Factories move parts on legged carriers, racks and skids that stand on their own legs. Today staff drag them by hand through aisles too tight for a truck to turn. They need a driverless low-lift truck that runs under a carrier, lifts it, takes it forwards, sideways or diagonally, turns on the spot, and sets it down on the floor or on stands. People walk in the same aisles: indoors, dry level concrete, 5 to 40 °C. The load must stay up if power fails. Staff must be able to lower a dead truck's load and push the truck away.

The maker builds small industrial vehicles. It has machining, plastics, sheet metal, welding and coating shops, and buys castings, mouldings, forgings, extrusions, gears, electronics, and electric, pneumatic and hydraulic components.

| Item | Target or limit |
|---|---|
| Volume | 200 a year |
| Payload | 500 kg; centre 550 mm from the carrier's near end, 400 mm above its underside, up to 50 mm off sideways |
| Existing carriers | 1,100 mm long, loads up to 1,000 mm tall; 500 mm clear between legs, 140 mm clear beneath |
| Room on entry | at least 15 mm each side, 10 mm above |
| Lift | carrier's underside to at least 470 mm, within 10 s |
| Doorways | 950 × 2,150 mm clear |
| Length; mass | at most 1,650 mm; 420 kg |
| Speed | 1.0 m/s ahead, 0.25 m/s other ways |
| Duty | 6 h a charge, from existing 48 V chargers |
| Floor | steps up to 3 mm |
| Cost | at most €18,000 to build, €25,000 for tooling |
| Standard | ISO 3691-4 |

The designer's answer:

## What the carrier leaves for the truck

The opening is 500 × 140 mm. A deck 460 mm wide and 123 mm high leaves 20 mm each side and 17 mm above. Everything else stands in an upright body at one end. A fixed leg under the deck carries the load wheels.

With the drive wheels 1,040 mm from the load wheels, the payload puts 4,905 N × 827/1,040 = 3.9 kN on the load wheels. The truck itself adds an estimated 0.85 kN. A load 50 mm off centre shifts 4,905 × 50/220 = 1.1 kN to one side, so one load unit carries up to 3.5 kN. Each drive wheel carries about 2.0 kN.

If one leg tube takes all of its side's load, it sees 3,490 N × 883 mm / 28,800 mm³ = 107 MPa at the bulkhead. The S355 tube, 50.8 × 82.6 × 6.35 mm, yields at 355 MPa; fatigue of its weld there is still to be worked out.

## Going sideways under 123 mm

| Choice | Taken | Alternative | Why it loses |
|---|---|---|---|
| Wheels | two driven and two passive units, all steered | four wheels with slanted rim rollers | on a 70 mm wheel the rim rollers are about 15 mm thick; a 3 mm step needs 1.3 times the wheel load to climb, against 0.44 for a plain 70 mm roller |
| Load unit | twin rollers, 40 mm wide each | one 80 mm roller | turning on the spot scrubs 0.8 × 3,490 N × 20 mm = 56 N m, above the drive's rated 54 |
| Drive axle | rocks on a lengthwise pivot | fixed | four rigid wheels do not all stay down on a step |
| Lift | ram with 2:1 chains | direct ram | its rod would end 1,057 mm up, 250 mm above the body |

Each traction motor stands still on its steering axis, so no cable twists. A 4:1 spur stage and a bought 5:1 bevel gearbox turn with the wheel. The turning unit reaches 134.5 mm from its axis and the wall stands at 138.7 mm, so it clears by 4 mm.

| Axis | Needed, laden | Motor and reduction | Given, rated |
|---|---|---|---|
| Traction, each | to start, 884 kg × (0.5 + 0.2 m/s² rolling) × 75 mm / 2 = 23 N m; for a stop from full speed, 884 × (1.7 - 0.2) × 75 mm / 2 = 50 N m | 2.39 N m, 20:1 | 43 N m, 120 at peak; 1.18 m/s |
| Drive steering | 0.8 × 1,960 N × 12.5 mm = 20 N m | 1.27 N m, 175:1 | 200 N m, 103°/s |
| Load steering | 0.8 × 3,490 N × 10 mm = 28 N m | 0.64 N m, 100:1 | 54 N m |
| Lift | 566 kg × 9.81 = 5.55 kN | 40 mm ram at 110 bar | 6.2 kN |

The bevel gearbox is rated at 130 N m against a 120 N m peak, and 5.5 kN radial against 2.0. Crossed roller bearings carry all four steering axes.

Full peak torque would put 80 N m on a drive steering gearbox rated at 45, and 28 on a load steering gearbox rated at 20. The drivers therefore hold all four steering motors to their rated torque, which gives 1.27 × 35 = 44 N m and 0.64 × 25 = 16 N m at most.

## Keeping wheels down without tipping

Two springs of 63 N/mm, 280 mm from the pivot, centre the axle: 2 × 63 × 280² gives 172 N m a degree. By estimate, all wheels of the empty truck stay down with 3.8 mm under one drive wheel. Each pair of load rollers swings ±2° on a pin, so both share the load.

The price is a narrow base, with load units 220 mm apart. At travel height, 104 mm of lift, one unit leaves the floor at an estimated 0.14 g sideways, or 0.07 g with the load 50 mm off. Sideways stops are therefore ramps of 0.05 g. Above travel height the truck only runs straight.

## Lifting 407 mm inside an 807 mm body

One ram raises a crosshead by 203.5 mm and two leaf chains double it. Each chain pulls up to 3.7 kN with the load off centre, against 22 kN breaking load. The check valve holds the load if power fails, and a hose-burst valve guards the hose.

The deck hangs from a carriage with four rollers, 220 mm apart in height. With the payload 50 mm off centre, one side takes up to 61 % of it and loads each of its rollers with 0.61 × 4,905 × 632 / 220 = 8.6 kN. The deck's cheek on that side, 12.7 × 100 mm, sees 0.61 × 4,905 × 551 / 21,400 = 77 MPa.

## Making 200 a year on €25,000 of tooling

Injection tools for two body covers this size would break the tooling limit, so the covers are vacuum formed. The rest avoids dedicated dies.

| Pieces | Material | Process, and what it asks |
|---|---|---|
| Chassis, leg, axle, carriage, deck | S355 | laser-cut plate and sawn sections, welded, with the deck plate screwed on; bearing seats in leg and axle are machined |
| Skirts, pole | S235 | laser-cut and rolled or folded; sawn tube |
| Backrest, brackets, guard, strap | DC01 | laser-cut, folded where needed |
| Hood, top plate | aluminium 5052 | laser-cut; hood folded |
| Shell, rear cover | ABS, 3 mm | vacuum formed with 1.2° draft, routed |
| Gear cases, gearbox bridges | aluminium 6061 | milled, related bores in one set-up |
| Pinions, spur gears | C45 | turned, hobbed, teeth induction hardened |
| Steering gears; guide rollers | 42CrMo4 | turned and hobbed; turned, hardened, ground |
| Wheel hubs; sheaves | S355; C45 | turned |
| Stub axles | 16MnCr5 | turned, case hardened, ground |
| Thrust pads | phosphor bronze | turned |

Motors, gearboxes, slewing bearings, ram, power pack, battery, tyres, sensors and controls are bought.

## Seeing people, and leads that move

Two safety scanners look out through a slot round the body. Three small ones watch the deck's flanks and tip. The navigation lidar's window starts 1,879 mm up, above a 1,000 mm load on the raised deck at 1,530 mm.

Pole leads run inside the pole and leg leads under the leg's cover. The DN6 hose joins two fixed ends. Only the pallet sensor's lead follows the deck, in a small cable carrier.

## Putting it together and getting back in

1. Weld the leg, mill its seats, weld it to the chassis, then coat.
2. Fit the load units and electrical panel.
3. Raise the rocker axle from below with both drive units on it, shim it and pin it.
4. Fit power pack and ram, lower the carriage into its channels, then fit crosshead and chains.
5. Fit sensors, bumper, battery and pole, and the covers last.

For service, a load steering drive drops 1 mm and slides out towards the body. The axle's rear pin comes out forwards with the ram in place.

## Check against the brief

| Target | Verdict |
|---|---|
| 500 kg | to be tested with a proof load; leg and deck cheeks calculated at 107 and 77 MPa |
| Entry room | met: 20 mm each side, 17 mm above, against 15 and 10 |
| 470 mm within 10 s | height met, 530 mm; 407 mm at 50 mm/s is 8.1 s, to be tested |
| Doorways | met: 823 × 1,915 mm over bumper and lidar, against 950 × 2,150 |
| 1,650 mm long | met: 1,464 mm |
| 420 kg | 384 kg estimated, to be weighed |
| Speed | 1.18 m/s ahead by gearing, other ways limited to 0.3; to be tested |
| 6 h, 48 V | 1,920 Wh / 230 W estimated = 8.3 h when new. With a fifth of the capacity gone and a tenth more draw, the 40 Ah battery lasts 1,920 × 0.8 / (230 × 1.1) = 6.1 h, where 30 Ah would last 4.6; to be tested. Whether the existing chargers suit a LiFePO4 pack must be asked of the buyer |
| 3 mm steps | to be tested, laden from rest too: the load rollers need 0.44 × 4.75 = 2.1 kN, of 2 × 120 / 0.075 = 3.2 kN at peak, and a tyre grip of 2.1 / 3.9 = 0.54, still to be measured |
| 5 to 40 °C | not shown: the heating of drivers and motors under the covers at 40 °C has to be calculated |
| Load held, dead truck moved | holding and lowering provided: check valve, hand lowering valve. Pushing away missed if the truck dies with its wheels crosswise: the brakes release from any 24 V battery, but nothing turns the wheels straight. The rescue supply must also power all four steering drives; its voltage and controls are to be worked out, push force to be tested |
| ISO 3691-4 | open: performance levels, detection fields and stopping distances are to be worked out, then to be tested |
| Cost | not costed: prices of parts and tools must be gathered and held against €18,000 and €25,000; formed covers, folded sheet and bought drives serve it |

Weak spots that remain:

- If power fails while the truck moves sideways, the brakes give 2 × 2.5 × 20 / 0.075 = 1,333 N. With losses that is about 0.19 g, and with the load 50 mm off the truck tips at an estimated 0.20 g. The 0.3 m/s limit keeps the energy small: it can raise the centre of mass by 0.3² / (2 × 9.81) = 4.6 mm at most. With the payload's centre 123 + 104 + 400 = 627 mm up, tipping takes at least 500 × 627 / 884 × 0.20² / 2 = 7.1 mm. But a load unit lifts from 0.07 g and drops back, so weaker brakes, or a buffered supply that finishes the 0.05 g ramp, must be designed in, and this needs a test.
- The chain sheaves' bearings carry up to 7.4 kN against a static rating of about 7.8, so a proof load of more than 7.8 / 7.4 = 1.05 times the full load can dent them. Roller bearings of the same size, NUP 205, must replace them first.
- Ground clearance is only 14 mm, or 11 over a 3 mm step.

The model below still has a rescue supply that can't steer, brakes that can lift a load unit if power fails, and sheave bearings too weak for a proof load. These hold up its release.

design.py (build123d, millimetres) builds the pieces and their assembly, and ends with product, the parts list, where each made piece names the folder of its shop programs. Its other words: bodies: what moves as one, the first standing still; joins: how the copies of a body hold; joints: a tree, each at 0 in the pose drawn; stops: copies that meet at the end of a range; couples: gears, screws, belts and cables; rolls: how it runs on the floor; springs: their two ends; cables: drawn only; order: each copy with the way it comes from, and how far; show: about six seconds of the product at work; along: threaded on before the wire is fixed; carries: the load of its use; yearly: how many are made in a year; spec: the ratings, loads, sizes and flows of such a product; drives: what moves each axis; tools: tool points with their payload. Part 1 of 5:

FILE: design.py
"""Omnidirectional autonomous pallet truck, 500 kg: two steered drive wheels on a rocker, two steered load wheel units, one hydraulic deck."""
import functools
import math

from build123d import *

# x runs across the truck, y from the body's rear face towards the deck tip, z up from the floor.

# ---------------------------------------------------------------- stock
T1_5, T2, T2_3, T2_7, T3, T5, T6, T8, T10, T13, T16, T19 = 1.52, 1.9, 2.28, 2.66, 3.04, 4.76, 6.35, 7.94, 9.53, 12.7, 15.88, 19.05
CLEAR = {3: 3.4, 4: 4.5, 5: 5.5, 6: 6.6, 8: 9, 10: 11, 12: 13.5}  # clearance holes, ISO 273 medium
PITCH = {3: 0.5, 4: 0.7, 5: 0.8, 6: 1, 8: 1.25, 10: 1.5, 12: 1.75, 16: 2}
RIVET_HOLE = {4: 6, 5: 7}  # for blind rivet nuts
PLAY = 0.1  # between plates that are set into each other and welded
SLIP = 0.03  # comes off a shaft that is pushed home by hand
TIGHT = 0.02  # comes off the seat of a bearing ring or dowel that is pressed in
EDGE_BREAK = 0.3  # on cut edges that a hand meets: sheets too large for the tumbler are brushed
CUT = Mode.SUBTRACT
UP, DOWN, FORE, AFT, LEFT, RIGHT = (0, 0, 1), (0, 0, -1), (0, -1, 0), (0, 1, 0), (-1, 0, 0), (1, 0, 0)
SIDES = (-1, 1)

# ---------------------------------------------------------------- body
HALF, FRONT, TOP = 378, -483, 807
CORNER_R, REAR_R, EDGE_R = 90, 50, 22
GROUND, LEDGE_Z, HEM = 14, 97, 153  # the scanners look out between the ledge and the covers' hem
WALL, COVER_HOLE = 3, 11.5  # formed ABS; its holes leave room round the posts' necks for it to swell
POST_FLATS, POST_NECK, POST_STUD, POST_RELIEF = 19.05, 10, (8, 12), (6.2, 3)  # the covers' posts
DRAFT = math.tan(math.radians(1.2))  # on the sides and tops of the formed covers
SEAM_Y, SEAM_SLOPE, SEAM_GAP = -246, 0.15, 0.6  # the slanted seam, at the hem
SEAM_TOP = SEAM_Y + SEAM_SLOPE * (TOP - HEM)
SEAM_STEP = EDGE_R + 0.5  # from so far under the top, the hood's edge runs square through its bend
SEAM_SCREW_Z, SEAM_SCREW_PITCH, SEAM_SCREW_BACK, SEAM_LIP = 402, 190, 8, 12  # three flush screws behind the seam, on each side
KNEE, BELLY_R, LEAN = 250, 1080, math.radians(26)  # the shell's front: upright to the knee, a long arc, then the shoulder, which runs into the top
ROOF = math.pi / 2 - math.atan(DRAFT)
SHOULDER_R = (math.sin(ROOF) * (TOP - KNEE - DRAFT * (SEAM_TOP - FRONT - BELLY_R)) - BELLY_R * math.cos(ROOF - LEAN)) / (1 - math.cos(ROOF - LEAN))
BELLY_RUN, SHOULDER_RUN = BELLY_R * LEAN, SHOULDER_R * (ROOF - LEAN)
BLEND_RUN = (480, 760)  # measured up the front from the knee, the side edge closes from CORNER_R to EDGE_R
RECESS_HALF, RECESS_RUN, RECESS_R, RECESS_DEEP, RECESS_BANK, RECESS_BLEND = 260, (-42, 632), (78, 42), 10, 1.5, 14
VENT_X, VENT_RUN, VENT_D = 28, 618, 4  # a breather hole at the top of the sunk panel
HOOD_Y, HOOD_FLANGE = -80, 56
ARCH_X, ARCH_W, ARCH_DEEP, ARCH_Z, ARCH_R = 347, 30, 50, (192, 232), (4.5, 14)
SHELL_TOP_SCREW, SHELL_SIDE_SCREW, HOOD_TOP_SCREW, EAR_DEEP = (266, -195), (-296, 218), (311, -110), WALL + 0.15
MOUNT_D, MOUNT_DEEP = 20, 4.9  # the shell's top screws sit in wells as deep as washer and head
HOOD_SCREW_X, HOOD_SCREW_Z = 332, (230, 700)
PLATE_HALF, PLATE_Y, PLATE_SCREW = 131, (-248, -97), (120, (-238, -106))
PANE, PANE_T = (216, 44, -220), 3  # radio window: width, depth, y
GRIP_X, GRIP_WINDOW = 74, 30
KEY_AT, START_AT = (-90, -112), (94, -183)
MAST_GAP, MAST_GAP_TOP = 238, 776  # the opening that the carriage runs in
REAR_X, REAR_POST_Z, STOP_Z = 288, (190, 410, 680), 715
SIDE_Y, ISOLATOR_Z, RELEASE_Z, PENDANT_Z, RESCUE_Z = -128, 655, 590, 530, 470  # these and a stop button are on the right side, where no load hides them
CHARGE_Y, CHARGE_Z, CHARGE_PITCH, CHARGE_BAR = -170, 205, 24, (19.05, 76.2, 70)  # the contacts stand 8 inside the hood

# ---------------------------------------------------------------- skirt, bumper, scanners
CORNER_AT = (HALF - CORNER_R, FRONT + CORNER_R)
LIGHT_Z, LIGHT_H, LIGHT_PAST, LENS_T, LENS_IN, LENS_SCREW_R, LENS_SPACER = 66, 15, 16, 14, 62, 74, 10
LENS_Z = LEDGE_Z - T6 - LENS_SPACER - LENS_T
RAIL_END, RAIL_TOP, RAIL_SCREW_Z, RAIL_SCREW_X, RAIL_SCREW_Y, RAIL_SLOT = -72, 61, 53, (86, 258), -135, 16
BUMPER_OUT, BUMPER_LOW, BUMPER_TOP, BUMPER_LEAD = 31, 18, 43, (-130, FRONT, 30)
FUNNEL_W, FUNNEL_Z, FUNNEL_OUT, FUNNEL_BACK, FUNNEL_SCREW = 88, (52, 98), 12, -455, (34, -441)
LOW_CAMERA = (50, 24, 22)
SCANNER_AT, SCANNER_Z, SCANNER_SPACER, SCANNER_PCD, SCANNER_HOLE = (313, -410), 104, 40, 60, 16
SOCKET_Y, SOCKET_Z = -456, 156
TUB_HOLES = (9, 5, -247, 125)  # four small holes in each side of the slot: half pitches and middle, in y and z

# ---------------------------------------------------------------- drive units
UNIT_X, UNIT_Y = 200, -240
WHEEL_D, WHEEL_W, HUB_D, WHEEL_SHAFT, TYRE_GRIP = 150, 50, 126, 25, 0.2
SPUR_M, SPUR_PINION, SPUR_GEAR, BEVEL_RATIO = 1.5, 18, 72, 5  # 4 x 5 = 20:1
SPUR_X = SPUR_M * (SPUR_PINION + SPUR_GEAR) / 2
STEER_M, STEER_PINION, STEER_GEAR, STEER_RATIO = 2, 20, 100, 35  # 5 x 35 = 175:1
STEER_X = STEER_M * (STEER_PINION + STEER_GEAR) / 2
BACKLASH = 0.08
CASE_Z, CASE_FLOOR, CASE_H, CASE_R, CASE_NOSE_R, POCKET_R, SPIGOT_D = 156, 14, 40, 84, 65, 57.5, 46
BEVEL_PILOT, BEVEL_SHAFT, BEVEL_BOLT = 50, 16, (22, 46)
SPUR_Z, SPUR_W = CASE_Z + CASE_FLOOR + 2, 16
GEAR_Z, GEAR_BOSS = CASE_Z + CASE_H, 172
SLEW_Z, SLEW_D, SLEW_BORE, SLEW_H, SLEW_STEP, SLEW_PCD = GEAR_Z + 7, 165, 80, 22, 2, (97, 148)  # crossed roller bearing CRBF8022 AT, 10 x M5 in each ring
SPOT_FACE = (122, 0.5)  # under the axle, for each bearing's seat
AXLE_Z = SLEW_Z + SLEW_H + SLEW_STEP
AXLE_TOP = AXLE_Z + T16
AXLE_HALF, AXLE_WIDE, ZERO_R = 305, 95, 90
TRACTION = dict(frame=80, pilot=70, pcd=90, bolt=6, shaft=19, out=35, length=112)  # 750 W servo, 80 frame
STEERING = dict(frame=60, pilot=50, pcd=70, bolt=5, shaft=14, out=30, length=98)  # 400 W servo, 60 frame
LOAD_SERVO = dict(STEERING, length=76)  # 200 W servo, 60 frame
BRAKE_H, ENCODER_H, PLUG_H, PLANET_H = 38, 24, 12, 92
PIVOT_Z, PIVOT_D, PIVOT_PCD, PIVOT_FLANGE, BUSH_D, BUSH_FLANGE, ROCK = 200, 20, 34, 44, 25, 3, 2
BUFFER_AT, BUFFER_D, BUFFER_H = (275, -195), 30, 20
ROCKER_SHIM, ROCKER_FLOAT = 2, 0.2  # at each end
# two springs centre the axle: 2 x 63 N/mm x 280 mm squared gives 172 N m a degree, and neither comes loose within the axle's travel;
# the empty truck's load wheels react 93 N m, so all wheels stay down with 3.8 mm under one drive wheel
SPRING_AT, SPRING_D, SPRING_WIRE, SPRING_COILS, SPRING_PRELOAD = (280, -296), 44, 6.5, 5.5, 10
SPRING_POST_Y, SPRING_POST_H, SPRING_GUIDE = 36, 50, (30, 10)

# ---------------------------------------------------------------- chassis
BULK_Y, BULK_HALF, BULK_HOLE = -83, 345, 32
BULK_FRONT = BULK_Y - T13
TUB_FRONT, TUB_CUT, TUB_R = -430, 125, 12.7
LID_Z = round(AXLE_TOP + BUFFER_H + (BUFFER_AT[0] + BUFFER_D / 2) * math.tan(math.radians(ROCK)), 1)
LID_TOP, LID_HALF, LID_FRONT = LID_Z + T6, 360, -460
RISER_AT, RISER_HOLE = (243, -378), 26
POST_H = 20
CROWN_TOP = TOP - T3 - POST_H
CROWN_Z, CROWN_HALF, CROWN_FRONT, GUSSET_X = CROWN_TOP - T13, 330, -250, 240
LUG_ROOM = ROCKER_FLOAT + ROCKER_SHIM + BUSH_FLANGE
LUG_Y = (BULK_FRONT - LUG_ROOM, TUB_FRONT + T6 + LUG_ROOM + T19)  # rear faces of the rocker's lugs
SPRING_TOP = LID_TOP + SPRING_POST_H
SPRING_FITTED = SPRING_TOP - AXLE_TOP
HOIST_X, HOIST_Y, HOIST_Z, HOIST_HOLE = 248, -22, 742, 14  # shackles go in here with the rear cover off; the truck hangs within 2.5 degrees of level
TUBE_X, TUBE_W, TUBE_H, TUBE_R, LEG_END = 160, 50.8, 82.55, 9.5, 735
TUBE_END, CAP_INSET = LEG_END - T10, 3  # a cap closes each tube, with a land for its weld all round
BELLY_TOP = GROUND + T5
LEG_TOP = BELLY_TOP + TUBE_H
LEG_COVER_Y, LEG_SCREW_Y = (20, 636), (40, 328, 616)
LEG_CABLE_Z = 50
SHELF_TOP, SHELF_END, SHELF_HALF, SHELF_TONGUE, TIP_SENSOR_Y = 60, 878, 188, (80, 938), 905  # the tongue stands 5 beyond the sensor's window
WEB_X, WEB_END, WEB_H = 187, 830, (34, 6)
EYE_BODY, EYE_WINDOW, EYE_SCREW_X = (120, 41, 43), (100, 8, 3, 12), 50  # the small safety scanner; its window: width, how far it stands out, foot, height
FLANK_AT, FLANK_Z, FLANK_SLOT, FLANK_RISER = (300, -41), 70, (246, 30, 3), (318, -116)  # slot in the skirt: from this x, so many degrees round the corner, room round the window
FLANK_LEAD_Z = FLANK_Z - 26

# ---------------------------------------------------------------- load wheel units
LOAD_X, LOAD_Y = 110, 800
ROLLER_D, ROLLER_W, ROLLER_AXLE, ROLLER_GAP, ROLLER_BEARING_W = 70, 40, 20, 2.5, 14
SWING, SWING_PIN, AXLE_BOSS = 2, (10, 50), 27  # the rollers' axle swings on a pin, so that both share the load
LOAD_M, LOAD_PINION, LOAD_GEAR, LOAD_RATIO = 1.5, 24, 96, 25  # 4 x 25 = 100:1
LOAD_OFFSET = LOAD_M * (LOAD_PINION + LOAD_GEAR) / 2
RING_D, RING_BORE, RING_H, RING_PCD, RING_SEAT = 95, 35, 15, (45, 83), 3  # crossed roller bearing RU66, 8 x M4 in each ring
RING_Z = LEG_TOP + RING_SEAT - RING_H
STEM_TOP, STEM_WEB, STEM_FOOT, STEM_FLANGE, STEM_EAR, STEM_SCREW, GEAR_WAY_R = 76, 16, 26, (23, 50), 16, (15, 42), 76
SHIELD_POST, SHIELD_HOLE_R, SHIELD_SCREW = 26, 64, (22, 38)
PINION_Y = LOAD_Y - LOAD_OFFSET  # the sizes below are measured from the pinion's axis
ANGLE_BOX_BACK, ANGLE_BOX_Z, ANGLE_BOX_TOP, ANGLE_BOX_PILOT, ANGLE_BOX_SCREW, ANGLE_BOX_DOWEL = -56, 50, 72, 42, (25, (-22, 5)), (25, -8.5)
BRIDGE_HALF, BRIDGE_Y, BRIDGE_SEAT, BRIDGE_ROOM, BELLY_NOTCH = 31.75, (-29, 12), 0.8, 3.25, (40, -38)
BRIDGE_H = LEG_TOP + BRIDGE_SEAT - ANGLE_BOX_TOP
BRIDGE_FACE, BRIDGE_FACE_Y = (2 * (BRIDGE_HALF + BRIDGE_ROOM), BRIDGE_Y[1] - BRIDGE_Y[0] + 2 * BRIDGE_ROOM), sum(BRIDGE_Y) / 2

# ---------------------------------------------------------------- deck
DECK_HALF, DECK_TOP, DECK_LOW, DECK_SHOULDER, DECK_TIP, TIP_HALF, TIP_R = 230, 123, 16, 738, 947, 172, 16
DECK_SCREW_X, RIB_Y, RIB_W, DECK_CORNER_SCREW = 148, (171, 359, 547), 50, (209, 718)
NOSE_STEPS = ((28, DECK_LOW), (140, 68), (None, 78))  # the nose skirt's lower edge: up to this length, at this height
PAYLOAD_KG, LOAD_CENTRE = 500, 587

# ---------------------------------------------------------------- lift
LIFT = 407  # the deck's top reaches 530
CHANNEL_TIP, CHANNEL_W, CHANNEL_H, CHANNEL_WALL, CHANNEL_TOP, TRACK_W = 206, 76.2, 44.45, 11.112, 782, 57  # the track between the flanges is milled
CHANNEL_X = CHANNEL_TIP - CHANNEL_H
MAST_Y, MAST_BACK = BULK_Y + CHANNEL_W / 2, BULK_Y + CHANNEL_W
CHEEK_X, BACK_Y, BACK_Z = DECK_HALF - T13, 2, (108, 345)
BACKREST_TOP, BACKREST_SCREW = MAST_GAP_TOP - 4, (22, (400, 740))
GUIDE_Z, GUIDE_W, STUB_D, STUB_SPIGOT, STUB_SHOULDER, PAD_T, PAD_SHIM = (132, 352), 27, 25, 22, 9.7, 6, 0.8
GUIDE_PLAY = 1  # it takes the welded channels' pull and twist; the stubs are offset by it, so that the deck is level with its rollers bearing
GUIDE_D, GUIDE_AT = TRACK_W - GUIDE_PLAY, [(MAST_Y + s * (GUIDE_PLAY - 0.1) / 2, z) for s, z in zip(SIDES, GUIDE_Z)]
STUB_COLLAR, STUB_THREAD, STUB_PITCH, STUB_RELIEF, STUB_OUT, STUB_WASHER = 48, 20, 1.5, (17.7, 11.5, 14.5), 27, 3
STUB_LENGTH, STUB_RACE = STUB_SHOULDER + GUIDE_W + 0.6, STUB_D - 0.01
RAM_BORE, RAM_ROD, RAM_BARREL, RAM_CLOSED, RAM_BOLT_X, RAM_PORT = 40, 25, 325, 345, 35, (33, 23, 34)
CROSS_L, CROSS_W, CROSS_H, SHEAVE_X, SHEAVE_PITCH_R, SHEAVE_W, SHEAVE_PIN, CHAIN_D = 70, 25.4, 50.8, 98, 40, 20, 25, 11
ROD_SPIGOT, ROD_FLATS = 16, (22, 329, 340)  # across, from, to: they stay outside the wiper
CROSS_Z = LEG_TOP + RAM_CLOSED + CROSS_H / 2
KEEPER_Z, SHOE, SHOE_GAP, SHOE_SCREW, SHOE_SLEEVE = 53, (30, 130), 1, (144, 45), (10, 10)
DEAD_X, LIVE_X, CHAIN_LUG_Z, ANCHOR_H, CHAIN_NUT_H = SHEAVE_X - SHEAVE_PITCH_R, SHEAVE_X + SHEAVE_PITCH_R, 165, 30, 10.8
CHAIN_PITCH, CHAIN_LINKS, ANCHOR_PIN_Z = 12.7, 55, 23  # an odd number of links, so that an inner link meets each anchor's clevis
DEAD_Z = LEG_TOP + 29
LIVE_Z = round(2 * (CROSS_Z - ANCHOR_PIN_Z) + math.pi * SHEAVE_PITCH_R - CHAIN_LINKS * CHAIN_PITCH - DEAD_Z, 1)
STOP_SLEEVE = (20, 16)
STOP_AT = (142, CHAIN_LUG_Z + T16 + LIFT + STOP_SLEEVE[0] / 2)  # the chain lugs meet these inside the mast, at the top of their travel
GUARD_Z, GUARD_SCREW_X, GUARD_SCREW_Z, GUARD_SLOT = (365, 774), 168, (400, 760), 23
TRAVEL_LIFT = 120 - DECK_LOW  # at the travel height the cheeks clear a foot
LIMIT_X, LIMIT_Z = -45, [round(CROSS_Z + lift / 2 + offset, 1) for lift, offset in ((TRAVEL_LIFT, -CROSS_H / 2 - 4), (LIFT, 22))]  # the lower switch sees the crosshead up to the travel height
LIMIT, LIMIT_HOLE, LIMIT_EAR = (52, 14, 30), (-14, 10), 11  # its face stands 3.5 off the crosshead
WIRE_X = -93
PACK_AT, PACK_BOLT, PACK_PORT, HAND_VALVE_Y = (280, 445), 25, (-55, -77), -72
HOSE_Z, HOSE_D, HOSE_BEND, HOSE_END, ELBOW_OUT, PORT_D = 318, 12, 75, 50, 20, 14  # DN6 to EN 857; ports M14 x 1.5 to ISO 9974
MAST_CABLE_Z = 325
SEAT_SENSOR_AT, SEAT_SENSOR_L = (58, DECK_TOP + 25), 38  # it rides in the carriage plate, and sees a carrier's edge at every height
CARRIER_X, CARRIER_Z, CARRIER_BOW_Z, CARRIER_WAY_Z = 92, (173, 349), 390, 305  # its lead's cable carrier: moving and fixed end, the bow's centre, the way through the bulkhead
CARRIER_END_SIZE, CARRIER_SCREW, CARRIER_SPACER = (14, 22, 14), 12, 20

# ---------------------------------------------------------------- pole and head
POLE_Y, POLE_W, POLE_WALL, POLE_R = -148, 63.5, 3.175, 10
FOOT, FOOT_BOLT, FOOT_DOWEL_X = (116, 100), (46, 36), 48
HEAD_HALF, HEAD_DEEP, HEAD_Z, HEAD_R, HEAD_SEAM = 78, 70, (1744, 1812), 8, -61
POLE_Z = (CROWN_TOP + T10, HEAD_Z[1] - T6)
CAP, CAP_SCREW, CAP_NOTCH_Y = (146, 124), (61, 46), (9, -15)
LIDAR_Y, LIDAR_W, LIDAR_BOLT, LIDAR_PLUGS = 15, 105, 35, ((24, 27), (40, 33))
CAMERA, CAMERA_TILT, CAMERA_BEND_Z, CAMERA_SCREW, CAMERA_BOLT = (84, 33, 29), 38, 1736, (21, 1795), 20
SCREEN, SCREEN_Z, SCREEN_Y, SCREEN_BACK, DISPLAY, VESA = (276, 224), 1459, -253, -212, (234, 148, 18), 75
GLASS_T, GLASS_ROOM, GLASS_BED = 2, 1.2, (6, 0.8)
BRACKET_SCREW, LEAD_HOLE = (10, 30), 20  # in the pole
STATION, STATION_Z, STATION_SCREW = (56, 68, 44), 1440, 42  # stop button behind the screen, in reach from the front and both sides

# ---------------------------------------------------------------- electrics
BATTERY, BATTERY_Y, STRAP_SCREW_X = (380, 130, 253), -363, 209
HANDLE, HANDLE_X = (120, 12, 45), 110
PANEL_HALF, PANEL_Z, PANEL_SCREW = 235, (345, 750), (220, (358, 738))
PANEL_Y = BULK_FRONT - T6
PORT_H = 8
# name: width, height, depth, places on the panel (x, z), sockets on its face (x, z)
GEAR_ON_PANEL = {
    "Main fuse": (30, 80, 32, [(-200, 680)], [(0, 26), (0, -26)]),
    "Precharge relay": (26, 80, 45, [(-169, 680)], [(0, 26), (0, 0), (0, -26)]),
    "Contactor": (52, 80, 55, [(-127, 680), (197, 680)], [(-13, 26), (13, 26), (-13, -26), (13, -26)]),
    "Busbar": (110, 80, 36, [(-43, 680)], [(x, z) for z in (24, -24) for x in (-44, -22, 0, 22, 44)]),
    "Converter": (100, 80, 38, [(65, 680)], [(-34, 24), (-34, -24), (36, 24), (36, -24)]),
    "Fuse block": (50, 80, 36, [(143, 680)], [(x, z) for z in (24, 0, -24) for x in (-12, 12)]),
    "Servo driver": (130, 110, 45, [(-150, 540), (0, 540), (150, 540)], [(s * x, z) for x, z in ((45, 38), (45, 2), (25, -38), (45, -16), (45, 20)) for s in SIDES]),
    "Computer": (130, 70, 42, [(-145, 405)], [*((x, z) for z in (20, -20) for x in (-50, -25, 0, 25, 50)), (50, 0)]),
    "Safety controller": (80, 70, 42, [(-30, 405)], [*((x, z) for z in (28, 0, -28, 14, -14) for x in (-30, -15, 15, 30)), (0, -28), (0, -14)]),
    "Network switch": (34, 70, 42, [(38, 405)], [(0, z) for z in (14, 0, -14, -28, 28)]),
}
BOARD, BOARD_R, BOARD_T, BOARD_AT, BOARD_HOLE, BOARD_POST = (130, 84), 2, 1.6, (135, 410), (60, 37), 10
BOARD_PLUGS = [(x, z) for z in (33, -33) for x in (-45, -30, -15, 0, 15, 30, 45)]
IMU_AT = (150, -128)
ANTENNA_AT = (50, -226)


# ================================================================ features that many pieces share
def both(x, *rest):
    return [(-x, *rest), (x, *rest)]


def four(x, y, cx=0, cy=0):
    return [(cx + i * x, cy + j * y) for j in SIDES for i in SIDES]


def polar(r, degrees, cx=0, cy=0):
    return (cx + r * math.cos(math.radians(degrees)), cy + r * math.sin(math.radians(degrees)))


def circle_of(pcd, count, start=0, cx=0, cy=0):
    return [polar(pcd / 2, start + 360 * k / count, cx, cy) for k in range(count)]


def symmetric(*right):
    """The corners of an outline's right half, and their mirror images."""
    return [*right, *((-c[0], *c[1:]) for c in reversed(right))]


def facing(point, way):
    """A place whose z axis points that way."""
    return Plane(point, x_dir=AFT if abs(way[0]) == 1 else RIGHT, z_dir=way).location


def outline(*corners):
    """The face inside the corners (x, y) or (x, y, radius)."""
    points, ends, edges = [Vector(*c[:2]) for c in corners], [], []
    for k, (p, c) in enumerate(zip(points, corners)):
        if len(c) == 2:
            ends.append([p])
            continue
        a, b = (points[k - 1] - p).normalized(), (points[(k + 1) % len(points)] - p).normalized()
        half = math.acos(a.dot(b)) / 2
        ends.append([p + a * (c[2] / math.tan(half)), p + (a + b).normalized() * (c[2] / math.sin(half) - c[2]), p + b * (c[2] / math.tan(half))])
    for here, ahead in zip(ends, ends[1:] + ends[:1]):
        if len(here) == 3:
            edges.append(Edge.make_three_point_arc(*here))
        if (ahead[0] - here[-1]).length > 1e-6:
            edges.append(Edge.make_line(here[-1], ahead[0]))
    face = Face(Wire(edges))
    return face if face.normal_at().Z > 0 else -face


def strip(t, *corners):
    """The section of a bent sheet: one face runs through the corners, the thickness lies to its left."""
    points = [Vector(*c[:2]) for c in corners]
    ways = [(b - a).normalized() for a, b in zip(points, points[1:])]
    other = []
    for p, c, a, b in zip(points, corners, ways[:1] + ways, ways + ways[-1:]):
        q = p + Vector(-a.Y - b.Y, a.X + b.X) * (t / (1 + a.dot(b)))
        other.append((q.X, q.Y) if len(c) == 2 else (q.X, q.Y, c[2] - math.copysign(t, a.cross(b).Z)))
    return outline(*corners, *reversed(other))


def holes(d, places):
    with Locations(*places):
        Circle(d / 2, mode=CUT)


def window(w, h, r, places):
    with Locations(*places):
        RectangleRounded(w, h, r, mode=CUT)


def block(x0, x1, y0, y1, z0, z1, mode=Mode.ADD):
    with Locations((min(x0, x1), min(y0, y1), min(z0, z1))):
        Box(abs(x1 - x0), abs(y1 - y0), abs(z1 - z0), align=Align.MIN, mode=mode)


def rod(d, length, starts, way=UP, mode=Mode.ADD):
    with Locations(*[facing(p, way) for p in starts]):
        Cylinder(d / 2, length, align=(Align.CENTER, Align.CENTER, Align.MIN), mode=mode)


def half_section(profile):
    """(radius, z) round a turned profile that is given as (diameter, z) or (diameter, z, chamfer)."""
    points, out = [Vector(c[0] / 2, c[1]) for c in profile], []
    for k, (p, c) in enumerate(zip(points, profile)):
        near = [p] if len(c) == 2 else [p + (points[n] - p).normalized() * c[2] for n in (k - 1, (k + 1) % len(points))]
        out += [(q.X, q.Y) for q in near]
    return out


def turned(profile):
    return Solid.revolve(Plane.XZ * outline(*half_section(profile)), 360, Axis.Z)


def drilled(d, depth, mouths, way=UP, sink=0, point=False):
    """Holes that are entered from the side that way points to; sink is the diameter of a 90 degree countersink."""
    mouth = [(sink, 0), (d, (d - sink) / 2)] if sink else [(d, 0)]
    with Locations(*[facing(p, way) for p in mouths]):
        add(turned([(0, 0), *mouth, (d, -depth), (0, -depth - 0.3 * d * point)]), mode=CUT)


def cut_edges(part):
    """Where the two faces of a sheet meet its outline and its windows."""
    faces, beside, skin = part.faces().sort_by(SortBy.AREA, reverse=True), {}, set()
    for face in faces:
        for edge in face.edges():
            beside.setdefault(edge, []).append(face)
    for _ in SIDES:  # each side runs on from its largest face, through the bends
        ahead = [next(f for f in faces if f not in skin)]
        while ahead:
            skin.add(face := ahead.pop())
            ahead += [f for e in face.edges() for f in beside[e] if f not in skin and f.normal_at(e @ 0.5).dot(face.normal_at(e @ 0.5)) > 0.999]
    return [edge for edge, pair in beside.items() if sum(f in skin for f in pair) == 1 and not edge.is_closed]


def blind(d, thread):
    """The bottom of a blind tapped hole, as part of a turned profile that is entered from z = 0 upwards."""
    core, deep = d - PITCH[d], thread + 3 * PITCH[d]
    return [(0, deep + 0.3 * core), (core, deep), (core, thread), (d, thread)]


def tapped(d, thread, mouths, way=UP):
    with Locations(*[facing(p, tuple(-v for v in way)) for p in mouths]):
        add(turned([*blind(d, thread), (d, 0), (0, 0)]), mode=CUT)


def tooth_gaps(module, teeth):
    """All that lies outside an involute gear of 20 degrees, which has a tooth on +x."""
    pitch = module * teeth / 2
    base, root, past = pitch * math.cos(math.radians(20)), pitch - 1.25 * module, pitch + 1.1 * module
    involute = lambda r: math.tan(a := math.acos(min(base / r, 1))) - a
    half = lambda r: math.degrees(math.pi / (2 * teeth) - BACKLASH / (2 * pitch) + involute(pitch) - involute(r))
    foot, edges = max(base, root), []
    radii = [foot, foot + 0.35 * (past - foot), past]
    for k in range(teeth):
        mid = 360 * k / teeth
        rising, falling = ([polar(r, mid + side * half(r)) for r in radii] for side in SIDES)
        start, end = polar(root, mid - half(root)), polar(root, mid + half(root))
        edges += [Edge.make_line(start, rising[0])] if foot > root else []
        edges += [Edge.make_three_point_arc(*rising), Edge.make_line(rising[-1], falling[-1]), Edge.make_three_point_arc(*falling[::-1])]
        edges += [Edge.make_line(falling[0], end)] if foot > root else []
        edges.append(Edge.make_three_point_arc(end, polar(root, mid + 180 / teeth), polar(root, mid + 360 / teeth - half(root))))
    return Face(Wire.make_circle(past + 2), [Wire(edges)])


def cut_teeth(module, teeth, z0, z1):
    extrude(Pos(0, 0, z0) * tooth_gaps(module, teeth), amount=z1 - z0, dir=UP, mode=CUT)


KEYS = {14: (5, 9.3), 16: (5, 10.3), 19: (6, 12.3), 25: (8, 15.8)}  # DIN 6885: shaft, key width, and the keyway's floor from the axis


def keyway(d, z0, z1):
    block(0, KEYS[d][1], -KEYS[d][0] / 2, KEYS[d][0] / 2, z0, z1, CUT)


def key(d, z0, z1):
    block(0, KEYS[d][1] - 0.3, -KEYS[d][0] / 2 + 0.01, KEYS[d][0] / 2 - 0.01, z0, z1)


def make_turned(profile):
    with BuildPart() as part:
        with BuildSketch(Plane.XZ):
            Polygon(*half_section(profile), align=None)
        revolve(axis=Axis.Z)
    return part.part


def make_ring(outside, bore, height):
    return make_turned([(bore, 0), (outside, 0), (outside, height), (bore, height)])


# ================================================================ covers
def drafted(x, y, z):
    """The shell's sides close in from the seam forwards."""
    ahead = (SEAM_Y + SEAM_SLOPE * (z - HEM) - y) / math.hypot(1, SEAM_SLOPE)
    return Vector(x * (1 - ahead * DRAFT / HALF), y, z)


def on_front(run, deep=0, x=0):
    """The point of the shell's front that lies run from the knee, and deep under the surface."""
    a = min(max(run, 0), BELLY_RUN) / BELLY_R
    b = a + min(max(run - BELLY_RUN, 0), SHOULDER_RUN) / SHOULDER_R
    straight = min(run, 0) + max(run - BELLY_RUN - SHOULDER_RUN, 0)
    y = FRONT + BELLY_R * (1 - math.cos(a)) + SHOULDER_R * (math.cos(a) - math.cos(b)) + straight * math.sin(b)
    z = KNEE + BELLY_R * math.sin(a) + SHOULDER_R * (math.sin(b) - math.sin(a)) + straight * math.cos(b)
    return Vector(x, y + deep * math.cos(b), z - deep * math.sin(b))


def shell_skin(deep):
    """A loft through sections that stand square to the front, from under the hem to behind the seam."""
    runs, sections, c = range(-150, 851, 25), [], math.sqrt(0.5)
    first, last = on_front(runs[0], -FRONT), on_front(runs[-1], 300)  # the sections' inner edges
    for k, run in enumerate(runs):
        t = min(max((run - BLEND_RUN[0]) / (BLEND_RUN[1] - BLEND_RUN[0]), 0), 1)
        r = CORNER_R - (CORNER_R - EDGE_R) * t * t * (3 - 2 * t)
        flat, q = HALF - r, r - deep
        back = tuple(first + (last - first) * (k / (len(runs) - 1)))[1:]
        a, b = ([drafted(*p) for p in (on_front(run, deep, s * flat), on_front(run, r - q * c, s * (flat + q * c)), on_front(run, r, s * (flat + q)), (s * (flat + q), *back))] for s in (1, -1))
        sections.append(Wire([Edge.make_line(b[0], a[0]), Edge.make_three_point_arc(*a[:3]), Edge.make_line(a[2], a[3]),
                              Edge.make_line(a[3], b[3]), Edge.make_line(b[3], b[2]), Edge.make_three_point_arc(*b[2::-1])]))
    return Solid.make_loft(sections)


def recess_rim(inset, deep):
    (low, high), (r_low, r_high) = RECESS_RUN, RECESS_R
    arc = lambda x, run, r, start: [on_front(p[1], deep, p[0]) for p in (polar(r - inset, start + 15 * k, x, run) for k in range(7))]
    side = lambda s: [on_front(low + r_low + (high - r_high - low - r_low) * k / 24, deep, s * (RECESS_HALF - inset)) for k in range(25)]
    c = [arc(RECESS_HALF - r_low, low + r_low, r_low, -90), arc(RECESS_HALF - r_high, high - r_high, r_high, 0),
         arc(r_high - RECESS_HALF, high - r_high, r_high, 90), arc(r_low - RECESS_HALF, low + r_low, r_low, 180)]
    return Wire([Edge.make_spline(c[0]), Edge.make_spline(side(1)), Edge.make_spline(c[1]), Edge.make_line(c[1][-1], c[2][0]),
                 Edge.make_spline(c[2]), Edge.make_spline(side(-1)[::-1]), Edge.make_spline(c[3]), Edge.make_line(c[3][-1], c[0][0])])


def recess(deep):
    """The sunk panel: a layer of the front, inside a sloping bank."""
    end = BELLY_RUN + SHOULDER_RUN
    lines = [[on_front(run, d, -300) for run in (-80, 0, BELLY_RUN / 2, BELLY_RUN, end - SHOULDER_RUN / 2, end, end + 20)] for d in (deep - 3, deep + RECESS_DEEP)]
    edges = [e for p in lines for e in (Edge.make_line(*p[:2]), Edge.make_three_point_arc(*p[1:4]), Edge.make_three_point_arc(*p[3:6]), Edge.make_line(*p[5:]))]
    layer = Solid.extrude(Face(Wire([*edges, *(Edge.make_line(lines[0][k], lines[1][k]) for k in (0, -1))])), (600, 0, 0))
    grow = deep * math.tan(math.atan(1 / RECESS_BANK) / 2)
    bank = Shell.make_loft([recess_rim(RECESS_BANK * d - grow, d + deep) for d in (-6, RECESS_DEEP + 3)], ruled=True)
    return min(layer.split(bank, Keep.ALL), key=lambda p: p.bounding_box().size.X)


@functools.cache
def shell_body(deep):
    """The shell's outer shape, or what lies deep under it, with both creases of the sunk panel blended."""
    with BuildPart() as part:
        add(shell_skin(deep))
        add(recess(deep), mode=CUT)
        fillet(next(f for f in part.faces() if f.inner_wires()).inner_wires()[0].edges(), RECESS_BLEND - deep)
        floor = [e for f in part.faces() if any(f.distance_to(on_front(run, deep + RECESS_DEEP)) < 0.01 for run in (-10, BELLY_RUN / 2, BELLY_RUN + 50)) for e in f.edges()]
        fillet([e for e in floor if sum(map(e.is_same, floor)) == 1], RECESS_BLEND + deep)
    return part.part.solid()


def side_screw(s):
    """Where a screw stands on the shell's side, square to it."""
    return Plane(drafted(s * HALF, *SHELL_SIDE_SCREW), x_dir=UP, z_dir=(s, -DRAFT, 0)).location


ARCH = symmetric(*((ARCH_W / 2, z, r) for z, r in zip(ARCH_Z, ARCH_R)))
PLATE_NOTCH = symmetric((PLATE_HALF + 0.5, PLATE_Y[0] - 0.5, 4.5), (PLATE_HALF + 0.5, PLATE_Y[1] + 0.5, 4.5))
SHELL_SCREW_Z = TOP - DRAFT * (SEAM_TOP - SHELL_TOP_SCREW[1])
VENT = Plane(on_front(VENT_RUN, RECESS_DEEP, VENT_X), x_dir=RIGHT, z_dir=on_front(VENT_RUN) - on_front(VENT_RUN, 1)).location


def make_shell():
    with BuildPart() as part:
        add(shell_body(0))
        add(shell_body(WALL), mode=CUT)
        with BuildSketch(Plane.YZ):
            Polygon((FRONT - 20, HEM), (SEAM_Y, HEM), (SEAM_TOP + 20 * SEAM_SLOPE, TOP + 20), (FRONT - 20, TOP + 20), align=None)
        extrude(amount=HALF + 20, both=True, mode=Mode.INTERSECT)
        with BuildSketch(Plane.XY.offset(TOP + 1)):
            add(outline(*PLATE_NOTCH))
            with Locations(*both(*SHELL_TOP_SCREW)):
                Circle(MOUNT_D / 2)
        extrude(amount=-10, mode=CUT)
        with BuildSketch(Plane.XZ.offset(-FRONT)):  # these show the scanners' status lamps
            with Locations(*both(ARCH_X, 0)):
                add(outline(*ARCH))
        extrude(amount=-ARCH_DEEP, mode=CUT)
        with Locations(*map(side_screw, SIDES)):
            Cylinder(CLEAR[6] / 2, 12, mode=CUT)
        with Locations(VENT):
            Cylinder(VENT_D / 2, 12, mode=CUT)
    return part.part


SHELL_MOUNT = [(COVER_HOLE, -WALL), (36, -WALL, 0.5), (36, MOUNT_DEEP - WALL - SLIP), (MOUNT_D, MOUNT_DEEP - WALL - SLIP), (MOUNT_D, 0), (COVER_HOLE, 0)]
MOUNT_Z = SHELL_SCREW_Z - MOUNT_DEEP


def make_shell_mount():
    """A cup that is solvent-bonded under the shell; its floor lies on z = 0."""
    return make_turned(SHELL_MOUNT)


SEAM_RUNS = [k * SEAM_SCREW_PITCH * math.hypot(1, SEAM_SLOPE) for k in (-1, 0, 1)]
SEAM_PLACES = [Plane((s * HALF, SEAM_Y + SEAM_SLOPE * (SEAM_SCREW_Z - HEM) + SEAM_SCREW_BACK, SEAM_SCREW_Z), x_dir=(0, 1, -SEAM_SLOPE), z_dir=(s, 0, 0)).location for s in SIDES]
SEAM_SCREWS = [[tuple((place * Pos(0, run)).position) for run in SEAM_RUNS] for place in SEAM_PLACES]


def make_seam_strip():
    """Lies inside the hood; its lip leads the shell's edge home, and backs it against a knock."""
    with BuildPart() as part:
        with BuildSketch(Plane.XZ):
            add(strip(T3, (SEAM_SCREW_BACK, 0), (-SEAM_SCREW_BACK, 0, 2 * T3 + 0.5), (-SEAM_SCREW_BACK - SEAM_LIP, -SEAM_LIP * math.tan(math.radians(10)))))
        extrude(amount=SEAM_RUNS[-1] + 15, both=True)
        drilled(3, T3, [(0, run, 0) for run in SEAM_RUNS])
    return part.part


def make_hood(brushed=True):
    with BuildPart() as part:
        with BuildSketch(Plane.XZ.offset(-HOOD_Y + 2 * T3)):
            add(strip(T3, (HALF, HEM), (HALF, TOP, EDGE_R), (-HALF, TOP, EDGE_R), (-HALF, HEM)))
        extrude(amount=HOOD_Y - SEAM_Y)
        with BuildSketch(Plane.YZ):
            Polygon((FRONT, HEM - 10), (SEAM_Y + SEAM_GAP - 10 * SEAM_SLOPE, HEM - 10), (SEAM_TOP + SEAM_GAP - SEAM_STEP * SEAM_SLOPE, TOP - SEAM_STEP),
                    (SEAM_TOP + SEAM_GAP, TOP - SEAM_STEP), (SEAM_TOP + SEAM_GAP, TOP + 10), (FRONT, TOP + 10), align=None)
        extrude(amount=HALF + 10, both=True, mode=CUT)
        flange_top = TOP - 90
        with BuildSketch(Plane.XZ.offset(-HOOD_Y)):  # the band runs on to the rear cover, above the flanges' reliefs
            add(strip(T3, (HALF, flange_top + T3), (HALF, TOP, EDGE_R), (-HALF, TOP, EDGE_R), (-HALF, flange_top + T3)))
        extrude(amount=2 * T3)
        with BuildSketch(Plane.XY.offset(HEM)):  # flanges that lie on the bulkhead
            add(strip(T3, (HALF, HOOD_Y - 20), (HALF, BULK_Y + T3, 2 * T3), (HALF - HOOD_FLANGE, BULK_Y + T3)))
            add(strip(T3, (HOOD_FLANGE - HALF, BULK_Y + T3), (-HALF, BULK_Y + T3, 2 * T3), (-HALF, HOOD_Y - 20)))
        extrude(amount=flange_top - HEM)
        with BuildSketch(Plane.XY.offset(TOP)):
            add(outline(*PLATE_NOTCH))
            with Locations((0, POLE_Y + POLE_W / 2 + 1)):  # a tongue closes the top plate's slot behind the pole
                Rectangle(POLE_W, 40, align=(Align.CENTER, Align.MIN), mode=CUT)
        extrude(amount=-T3, mode=CUT)
        drilled(CLEAR[4], T3, both(*HOOD_TOP_SCREW, TOP), sink=2.24 * 4)
        for s, screws in zip(SIDES, SEAM_SCREWS):
            drilled(CLEAR[3], T3, screws, (s, 0, 0), sink=2.24 * 3)
        rod(CLEAR[6], T3, [p for z in HOOD_SCREW_Z for p in both(HOOD_SCREW_X, BULK_Y, z)], AFT, CUT)
        with BuildSketch(Plane.YZ.offset(HALF)):  # the charger reaches the contacts here
            with Locations((CHARGE_Y, CHARGE_Z)):
                RectangleRounded(84, 56, 6)
            for d, z in ((22.5, STOP_Z), (22.5, ISOLATOR_Z), (19.5, RELEASE_Z), (16.5, PENDANT_Z), (16.5, RESCUE_Z)):
                with Locations((SIDE_Y, z)):
                    Circle(d / 2)
            with Locations((BULK_FRONT + HAND_VALVE_Y, PACK_AT[1])):  # a hexagon key lowers the deck through this
                Circle(5)
        extrude(amount=-T3, mode=CUT)
        if brushed:
            chamfer(cut_edges(part), EDGE_BREAK)
    return part.part


@functools.cache
def rear_body(deep, y0, z0):
    """The rear cover's outer shape, or what lies deep under it, from y0 backwards and from z0 up."""
    side = lambda y: HALF - deep - (y - HOOD_Y) * DRAFT
    roof = lambda y: TOP - deep - (y - HOOD_Y) * DRAFT
    with BuildPart() as part:
        with BuildSketch(Plane.XY.offset(z0)):
            add(outline(*symmetric((side(y0), y0), (side(-deep), -deep, REAR_R - deep))))
        extrude(amount=TOP + 10 - z0)
        split(bisect_by=Plane((0, HOOD_Y, roof(HOOD_Y)), z_dir=(0, DRAFT, 1)), keep=Keep.BOTTOM)
        fillet([e for e in part.faces().sort_by(Axis.Z)[-1].edges() if e.center().Y > y0 + 1], EDGE_R - deep)
    return part.part


REAR_OPENING = symmetric((MAST_GAP, HEM - 20), (MAST_GAP, MAST_GAP_TOP, 12))
REAR_SCREWS = [p for z in REAR_POST_Z for p in both(REAR_X, z)]
REAR_HOLES = {COVER_HOLE: REAR_SCREWS, 22.5: both(REAR_X, STOP_Z)}


def make_rear_cover():
    with BuildPart() as part:
        add(rear_body(0, HOOD_Y + SEAM_GAP, HEM))
        add(rear_body(WALL, HOOD_Y - 5, HEM - 5), mode=CUT)
        with BuildSketch(Plane.XZ.offset(-1)):
            add(outline(*REAR_OPENING))
            for d, places in REAR_HOLES.items():
                with Locations(*places):
                    Circle(d / 2)
        extrude(amount=WALL + 2, mode=CUT)
    return part.part


REAR_POST = (-BULK_Y - WALL, WALL, 16)  # hexagon, neck, tapped depth
SHELL_POST = (round(MOUNT_Z - WALL - POST_FLATS / 2 * DRAFT - CROWN_TOP - 0.05, 1), WALL + 0.5, 10)


def post_profile(length, neck, thread):
    (stud, deep), (root, relief), top, corners = POST_STUD, POST_RELIEF, length + neck, POST_FLATS / math.cos(math.radians(30)) + 1
    return [(0, -deep), (stud, -deep, 0.8), (stud, -relief), (root, -relief), (root, 0), (corners, 0), (corners, length), (POST_NECK, length), (POST_NECK, top, 0.3), (6, top),
            *((d, top - z) for d, z in reversed(blind(6, thread)))]


def make_cover_post(length, neck, thread):
    """The cover lies on the hexagon; its screw and washer are drawn down on the neck, so that the plastic carries no preload."""
    with BuildPart() as part:
        add(make_turned(post_profile(length, neck, thread)))
        with BuildSketch(Plane.XY.offset(-POST_STUD[1])):
            RegularPolygon(POST_FLATS / 2, 6, major_radius=False)
        extrude(amount=POST_STUD[1] + length + neck, mode=Mode.INTERSECT)
    return part.part


def make_rear_post():
    return make_cover_post(*REAR_POST)


def make_shell_post():
    return make_cover_post(*SHELL_POST)


PLATE_SCREWS = [p for y in PLATE_SCREW[1] for p in both(PLATE_SCREW[0], y)]


def make_top_plate():
    slot = POLE_W / 2 + 0.5
    with BuildPart() as part:
        with BuildSketch():
            add(outline(*symmetric((PLATE_HALF, PLATE_Y[0], 4), (PLATE_HALF, PLATE_Y[1], 4), (slot, PLATE_Y[1]), (slot, POLE_Y - slot, POLE_R))))
            window(*PANE[:2], 3, [(0, PANE[2])])
            window(GRIP_WINDOW, GRIP_WINDOW, 6, both(GRIP_X, POLE_Y))  # fingers lift the plate by these
            holes(19.5, [KEY_AT])
            holes(16.5, [START_AT])
        extrude(amount=T3)
        drilled(CLEAR[4], T3, [(*p, T3) for p in PLATE_SCREWS], sink=2.24 * 4)
    return part.part


def make_radio_window():
    with BuildPart() as part:
        with BuildSketch():
            RectangleRounded(PANE[0] + 12, PANE[1] + 8, 3)
        extrude(amount=PANE_T)
    return part.part


# ================================================================ chassis weldment
PIVOT_SCREWS = circle_of(PIVOT_PCD, 3, 0, 0, PIVOT_Z)
PANEL_SCREWS = [p for z in PANEL_SCREW[1] for p in both(PANEL_SCREW[0], z)]
LIMIT_SCREWS = [(LIMIT_X + LIMIT_HOLE[0], z + s * LIMIT_HOLE[1]) for z in LIMIT_Z for s in SIDES]

BULK_WAYS = [(RAM_PORT[0], HOSE_Z), (LIMIT_X - 15, MAST_CABLE_Z - 3), (CARRIER_X, CARRIER_WAY_Z), *both(REAR_X, STOP_Z), *both(FLANK_AT[0], FLANK_LEAD_Z)]


def carrier_screws(z):
    return [(CARRIER_X + s * CARRIER_SCREW, z) for s in SIDES]


def make_bulkhead(brushed=True):
    with BuildPart() as part:
        with BuildSketch(Plane.XZ):
            add(outline(*symmetric((BULK_HALF, GROUND, 5), (BULK_HALF, CROWN_Z, 5))))
            window(200, 34, 12, [(0, LEG_CABLE_Z)])
            holes(BULK_HOLE, BULK_WAYS)
            holes(CLEAR[10], [(PACK_AT[0] + s * PACK_BOLT, PACK_AT[1]) for s in SIDES])
            holes(8, [*both(*STOP_AT), *REAR_SCREWS])
            holes(5, [*PANEL_SCREWS, *(p for z in HOOD_SCREW_Z for p in both(HOOD_SCREW_X, z))])
            holes(4, [*LIMIT_SCREWS, *carrier_screws(CARRIER_Z[1])])
        extrude(amount=T13)
        drilled(BUSH_D, T13, [(0, -T13, PIVOT_Z)], FORE, sink=BUSH_D + 1)
        if brushed:
            chamfer(cut_edges(part), EDGE_BREAK)
    return part.part


def make_hoist_lug():
    tip, top = -WALL - 2, HOIST_Z + 24
    with BuildPart() as part:
        with BuildSketch(Plane.YZ):
            add(outline((BULK_Y, top - 80), (tip, top - 45, 15), (tip, top, 15), (BULK_Y, top)))
            holes(HOIST_HOLE, [(HOIST_Y, HOIST_Z)])
        extrude(amount=T13)
    return part.part


def u_path(half, front, r, end):
    return [(-half, end), (-half, front, r), (half, front, r), (half, end)]


RAIL_SCREWS = [*(((x, FRONT, RAIL_SCREW_Z), FORE) for r in RAIL_SCREW_X for x in (-r, r)), *(((s * HALF, RAIL_SCREW_Y, RAIL_SCREW_Z), (s, 0, 0)) for s in SIDES)]


def make_skirt(brushed=True):
    (start, turn, room), corner = FLANK_SLOT, (HALF - REAR_R, -REAR_R)
    with BuildPart() as part:
        with BuildSketch(Plane.XY.offset(GROUND)):
            add(strip(T5, (-MAST_GAP, 0), (-HALF, 0, REAR_R), (-HALF, FRONT, CORNER_R), (HALF, FRONT, CORNER_R), (HALF, 0, REAR_R), (MAST_GAP, 0)))
        extrude(amount=LEDGE_Z - GROUND)
        for s in SIDES:
            block(s * (CORNER_AT[0] - LIGHT_PAST), s * (HALF + 1), FRONT - 1, CORNER_AT[1] + LIGHT_PAST, LIGHT_Z, LIGHT_Z + LIGHT_H, CUT)
        block(-FUNNEL_W / 2 - 0.5, FUNNEL_W / 2 + 0.5, FRONT - 1, FRONT + 10, FUNNEL_Z[0] - 0.5, LEDGE_Z, CUT)
        with BuildSketch(Plane.XY.offset(FLANK_Z - EYE_WINDOW[2] + room)):  # the flank scanners look out here
            add(slot := outline((start, corner[1]), corner, polar(2 * REAR_R, 90 - turn, *corner), (start, REAR_R)))
            add(slot.mirror(Plane.YZ))
        extrude(amount=EYE_WINDOW[3] + 2 * room, dir=DOWN, mode=CUT)
        for point, way in RAIL_SCREWS:
            drilled(4, T5, [point], way)
        drilled(8, T5, [BUMPER_LEAD], FORE)  # for the bumper's lead
        if brushed:
            chamfer(cut_edges(part), EDGE_BREAK)
    return part.part


LENS_SCREWS = [polar(LENS_SCREW_R, a) for a in (-70, -20)]
LIGHT_PLACES = [Pos(-CORNER_AT[0], CORNER_AT[1], LENS_Z) * Rot(0, 0, -90), Pos(*CORNER_AT, LENS_Z)]


def make_ledge(brushed=True):
    side, front, gap, slant = HALF - T5 - PLAY, FRONT + T5 + PLAY, FUNNEL_W / 2 + 0.5, T6 * math.tan(math.radians(22.5))
    with BuildPart() as part:
        with BuildSketch():
            add(outline(*symmetric((gap, FUNNEL_BACK + 0.5), (gap, front), (side, front, CORNER_R - T5 - PLAY), (side, -T5 - PLAY, REAR_R - T5 - PLAY), (MAST_GAP, -T5 - PLAY),
                                   (MAST_GAP, BULK_Y + PLAY), (BULK_HALF + PLAY, BULK_Y + PLAY), (BULK_HALF + PLAY, BULK_FRONT - PLAY), (BULK_HALF - T6, BULK_FRONT - PLAY),
                                   (BULK_HALF - T6, TUB_FRONT + TUB_CUT + slant, TUB_R), (BULK_HALF - TUB_CUT - slant, TUB_FRONT + T6, TUB_R))))
            holes(4, [*both(*FUNNEL_SCREW), *((s * (CORNER_AT[0] + x), CORNER_AT[1] + y) for s in SIDES for x, y in LENS_SCREWS)])
        extrude(amount=T6)
        if brushed:
            chamfer(cut_edges(part), EDGE_BREAK)
    return part.part


CHARGE_SCREWS = [(CHARGE_Y, CHARGE_Z + s * 20) for s in SIDES]


def make_tub():
    """The wall round the drive units, seen through the scanners' slot."""
    right = [(BULK_HALF - TUB_CUT, TUB_FRONT, TUB_R + T6), (BULK_HALF, TUB_FRONT + TUB_CUT, TUB_R + T6), (BULK_HALF, BULK_FRONT)]
    with BuildPart() as part:
        with BuildSketch():
            add(strip(T6, *symmetric(*right)[3:], *right))
        extrude(amount=LID_Z - LEDGE_Z)
        drilled(PIVOT_D + 2, T6, [(0, TUB_FRONT, PIVOT_Z - LEDGE_Z)], FORE)
        drilled(5, T6, [(BULK_HALF, y, z - LEDGE_Z) for y, z in CHARGE_SCREWS], RIGHT)
        for s in SIDES:
            drilled(4, T6, [(s * BULK_HALF, y, z - LEDGE_Z) for y, z in four(*TUB_HOLES)], (s, 0, 0))
    return part.part


def make_pivot_pad():
    with BuildPart() as part:
        with BuildSketch(Plane.XZ):
            add(outline(*symmetric((38, SOCKET_Z + T5), (38, PIVOT_Z + 38, 8))))
            holes(5, PIVOT_SCREWS)
        extrude(amount=T13)
        drilled(PIVOT_D, T13, [(0, -T13, PIVOT_Z)], FORE, sink=PIVOT_D + 1)
    return part.part


def make_socket_tab():
    with BuildPart() as part:
        with BuildSketch():
            add(outline(*symmetric((20, SOCKET_Y - 17, 10), (20, TUB_FRONT))))
            holes(16, [(0, SOCKET_Y)])
        extrude(amount=T5)
    return part.part


SCANNER_BOLTS = circle_of(SCANNER_PCD, 3, 180)
SCANNER_PLACES = [Pos(s * SCANNER_AT[0], SCANNER_AT[1], 0) * Rot(0, 0, -90 + 45 * s) for s in SIDES]
SCANNER_SCREWS = [tuple((place * Pos(*p)).position)[:2] for place in SCANNER_PLACES for p in SCANNER_BOLTS]
SPRING_POSTS = [p for s in SIDES for p in both(SPRING_AT[0], SPRING_AT[1] + s * SPRING_POST_Y)]


def make_lid():
    tab, y = drafted(HALF - WALL, *SHELL_SIDE_SCREW).X - T6 - 0.5, SHELL_SIDE_SCREW[0]
    with BuildPart() as part:
        with BuildSketch():
            add(outline(*symmetric((7, LID_FRONT + 14, 6), (7, LID_FRONT), (LID_HALF, LID_FRONT, 75), (LID_HALF, y - 15), (tab, y - 15), (tab, y + 15), (LID_HALF, y + 15), (LID_HALF, BULK_FRONT))))
            window(2 * UNIT_X + 108, 110, 15, [(0, UNIT_Y + 5)])
            window(64, 28, 10, [(-70, -121)])
            holes(RISER_HOLE, [*both(*RISER_AT), *both(UNIT_X + ZERO_R, UNIT_Y)])
            holes(SCANNER_HOLE, [*both(*SCANNER_AT), *both(*FLANK_RISER)])
            holes(SPRING_D + 8, both(*SPRING_AT))
            holes(8, SPRING_POSTS)
            holes(CLEAR[5], SCANNER_SCREWS)
            holes(6, both(STRAP_SCREW_X, BATTERY_Y))
            holes(4, [(IMU_AT[0] + s * 26, IMU_AT[1]) for s in SIDES])
        extrude(amount=T6)
    return part.part


def make_shell_ear():
    with BuildPart() as part:
        with BuildSketch(Plane.XY.offset(-EAR_DEEP)):
            add(outline((-14, -14, 6), (LID_TOP - SHELL_SIDE_SCREW[1], -14), (LID_TOP - SHELL_SIDE_SCREW[1], 14), (-14, 14, 6)))
            holes(5, [(0, 0)])
        extrude(amount=-T6)
    return part.part


FOOT_BOLTS = four(*FOOT_BOLT, 0, POLE_Y)


def make_crown():
    with BuildPart() as part:
        with BuildSketch():
            add(outline(*symmetric((CROWN_HALF, CROWN_FRONT, 30), (CROWN_HALF, BULK_Y))))
            holes(48, [(0, POLE_Y)])
            holes(28, [KEY_AT, START_AT])
            holes(11, both(*ANTENNA_AT))
            holes(10, FOOT_BOLTS)
            holes(8 - TIGHT, both(FOOT_DOWEL_X, POLE_Y))
            holes(POST_STUD[0], both(*SHELL_TOP_SCREW))
            holes(4, [*both(*HOOD_TOP_SCREW), *PLATE_SCREWS])
        extrude(amount=T13)
    return part.part


def make_gusset():
    reach = CROWN_FRONT + 10 - BULK_FRONT
    with BuildPart() as part:
        with BuildSketch(Plane.YZ):
            Polygon((0, 0), (reach, 0), (reach, -12), (-12, -100), (0, -100), align=None)
        extrude(amount=T10)
    return part.part


def make_channel():
    """Stands on z with its web on y = 0; the guard's holes are in both edges of the web, so that one piece serves both sides."""
    with BuildPart() as part:
        with BuildSketch():
            Rectangle(CHANNEL_W, CHANNEL_H, align=(Align.CENTER, Align.MIN))
            with Locations((0, CHANNEL_WALL)):
                Rectangle(TRACK_W, CHANNEL_H, align=(Align.CENTER, Align.MIN), mode=CUT)
        extrude(amount=CHANNEL_TOP - LEG_TOP)
        for s in SIDES:
            tapped(5, 10, [(s * CHANNEL_W / 2, GUARD_SCREW_X - CHANNEL_X, z - LEG_TOP) for z in GUARD_SCREW_Z], (s, 0, 0))
    return part.part


def make_leg_tube():
    with BuildPart() as part:
        with BuildSketch(Plane.XZ.offset(-BULK_Y)):
            RectangleRounded(TUBE_W, TUBE_H, TUBE_R)
            RectangleRounded(TUBE_W - 2 * T6, TUBE_H - 2 * T6, TUBE_R - T6, mode=CUT)
        extrude(amount=BULK_Y - TUBE_END)
        drilled(5, T6, [(0, y, TUBE_H / 2) for y in LEG_SCREW_Y])
    return part.part


LEG_SCREWS = [p for y in LEG_SCREW_Y for p in both(TUBE_X + TUBE_W / 2, y)]
ANGLE_BOX_SCREWS = [p for y in ANGLE_BOX_SCREW[1] for p in both(ANGLE_BOX_SCREW[0], y)]


def make_tube_cap():
    with BuildPart() as part:
        with BuildSketch(Plane.XZ):
            RectangleRounded(TUBE_W - 2 * CAP_INSET, TUBE_H - 2 * CAP_INSET, TUBE_R - CAP_INSET)
        extrude(amount=T10)
    return part.part


def make_belly_plate():
    """A gap at the bulkhead drains the leg; the mill reaches the swivel drives' seats through the notches at the other end."""
    side, (half, back) = TUBE_X + TUBE_W - 14, BELLY_NOTCH
    with BuildPart() as part:
        with BuildSketch():
            add(outline(*symmetric((side, BULK_Y + 20), (side, TUBE_END), (LOAD_X + half, TUBE_END), (LOAD_X + half, PINION_Y + back, 10), (LOAD_X - half, PINION_Y + back, 10), (LOAD_X - half, TUBE_END, 5))))
        extrude(amount=T5)
    return part.part


def make_leg_tie():
    with BuildPart() as part:
        with BuildSketch(Plane.XZ):
            add(outline(*symmetric((TUBE_X - PLAY, BELLY_TOP), (TUBE_X - PLAY, LEG_TOP - T16))))
            window(200, 30, 12, [(0, LEG_CABLE_Z)])
        extrude(amount=T10)
    return part.part


def make_ram_shelf():
    with BuildPart() as part:
        with BuildSketch():
            add(outline(*symmetric((TUBE_X - PLAY, BULK_Y), (TUBE_X - PLAY, MAST_BACK + 2))))
            holes(8, both(RAM_BOLT_X, MAST_Y))
            holes(12, both(DEAD_X, MAST_Y))
            holes(5, [(WIRE_X, MAST_Y + s * 28) for s in SIDES])
        extrude(amount=T16)
    return part.part


RING_SCREWS = [circle_of(pcd, 8, 22.5) for pcd in RING_PCD]
SHIELD_SCREWS = four(*SHIELD_SCREW, 0, LOAD_Y)
SEAT_HOLE = 64


def at_pinions(points):
    return [(s * LOAD_X + x, PINION_Y + y) for s in SIDES for x, y in points]
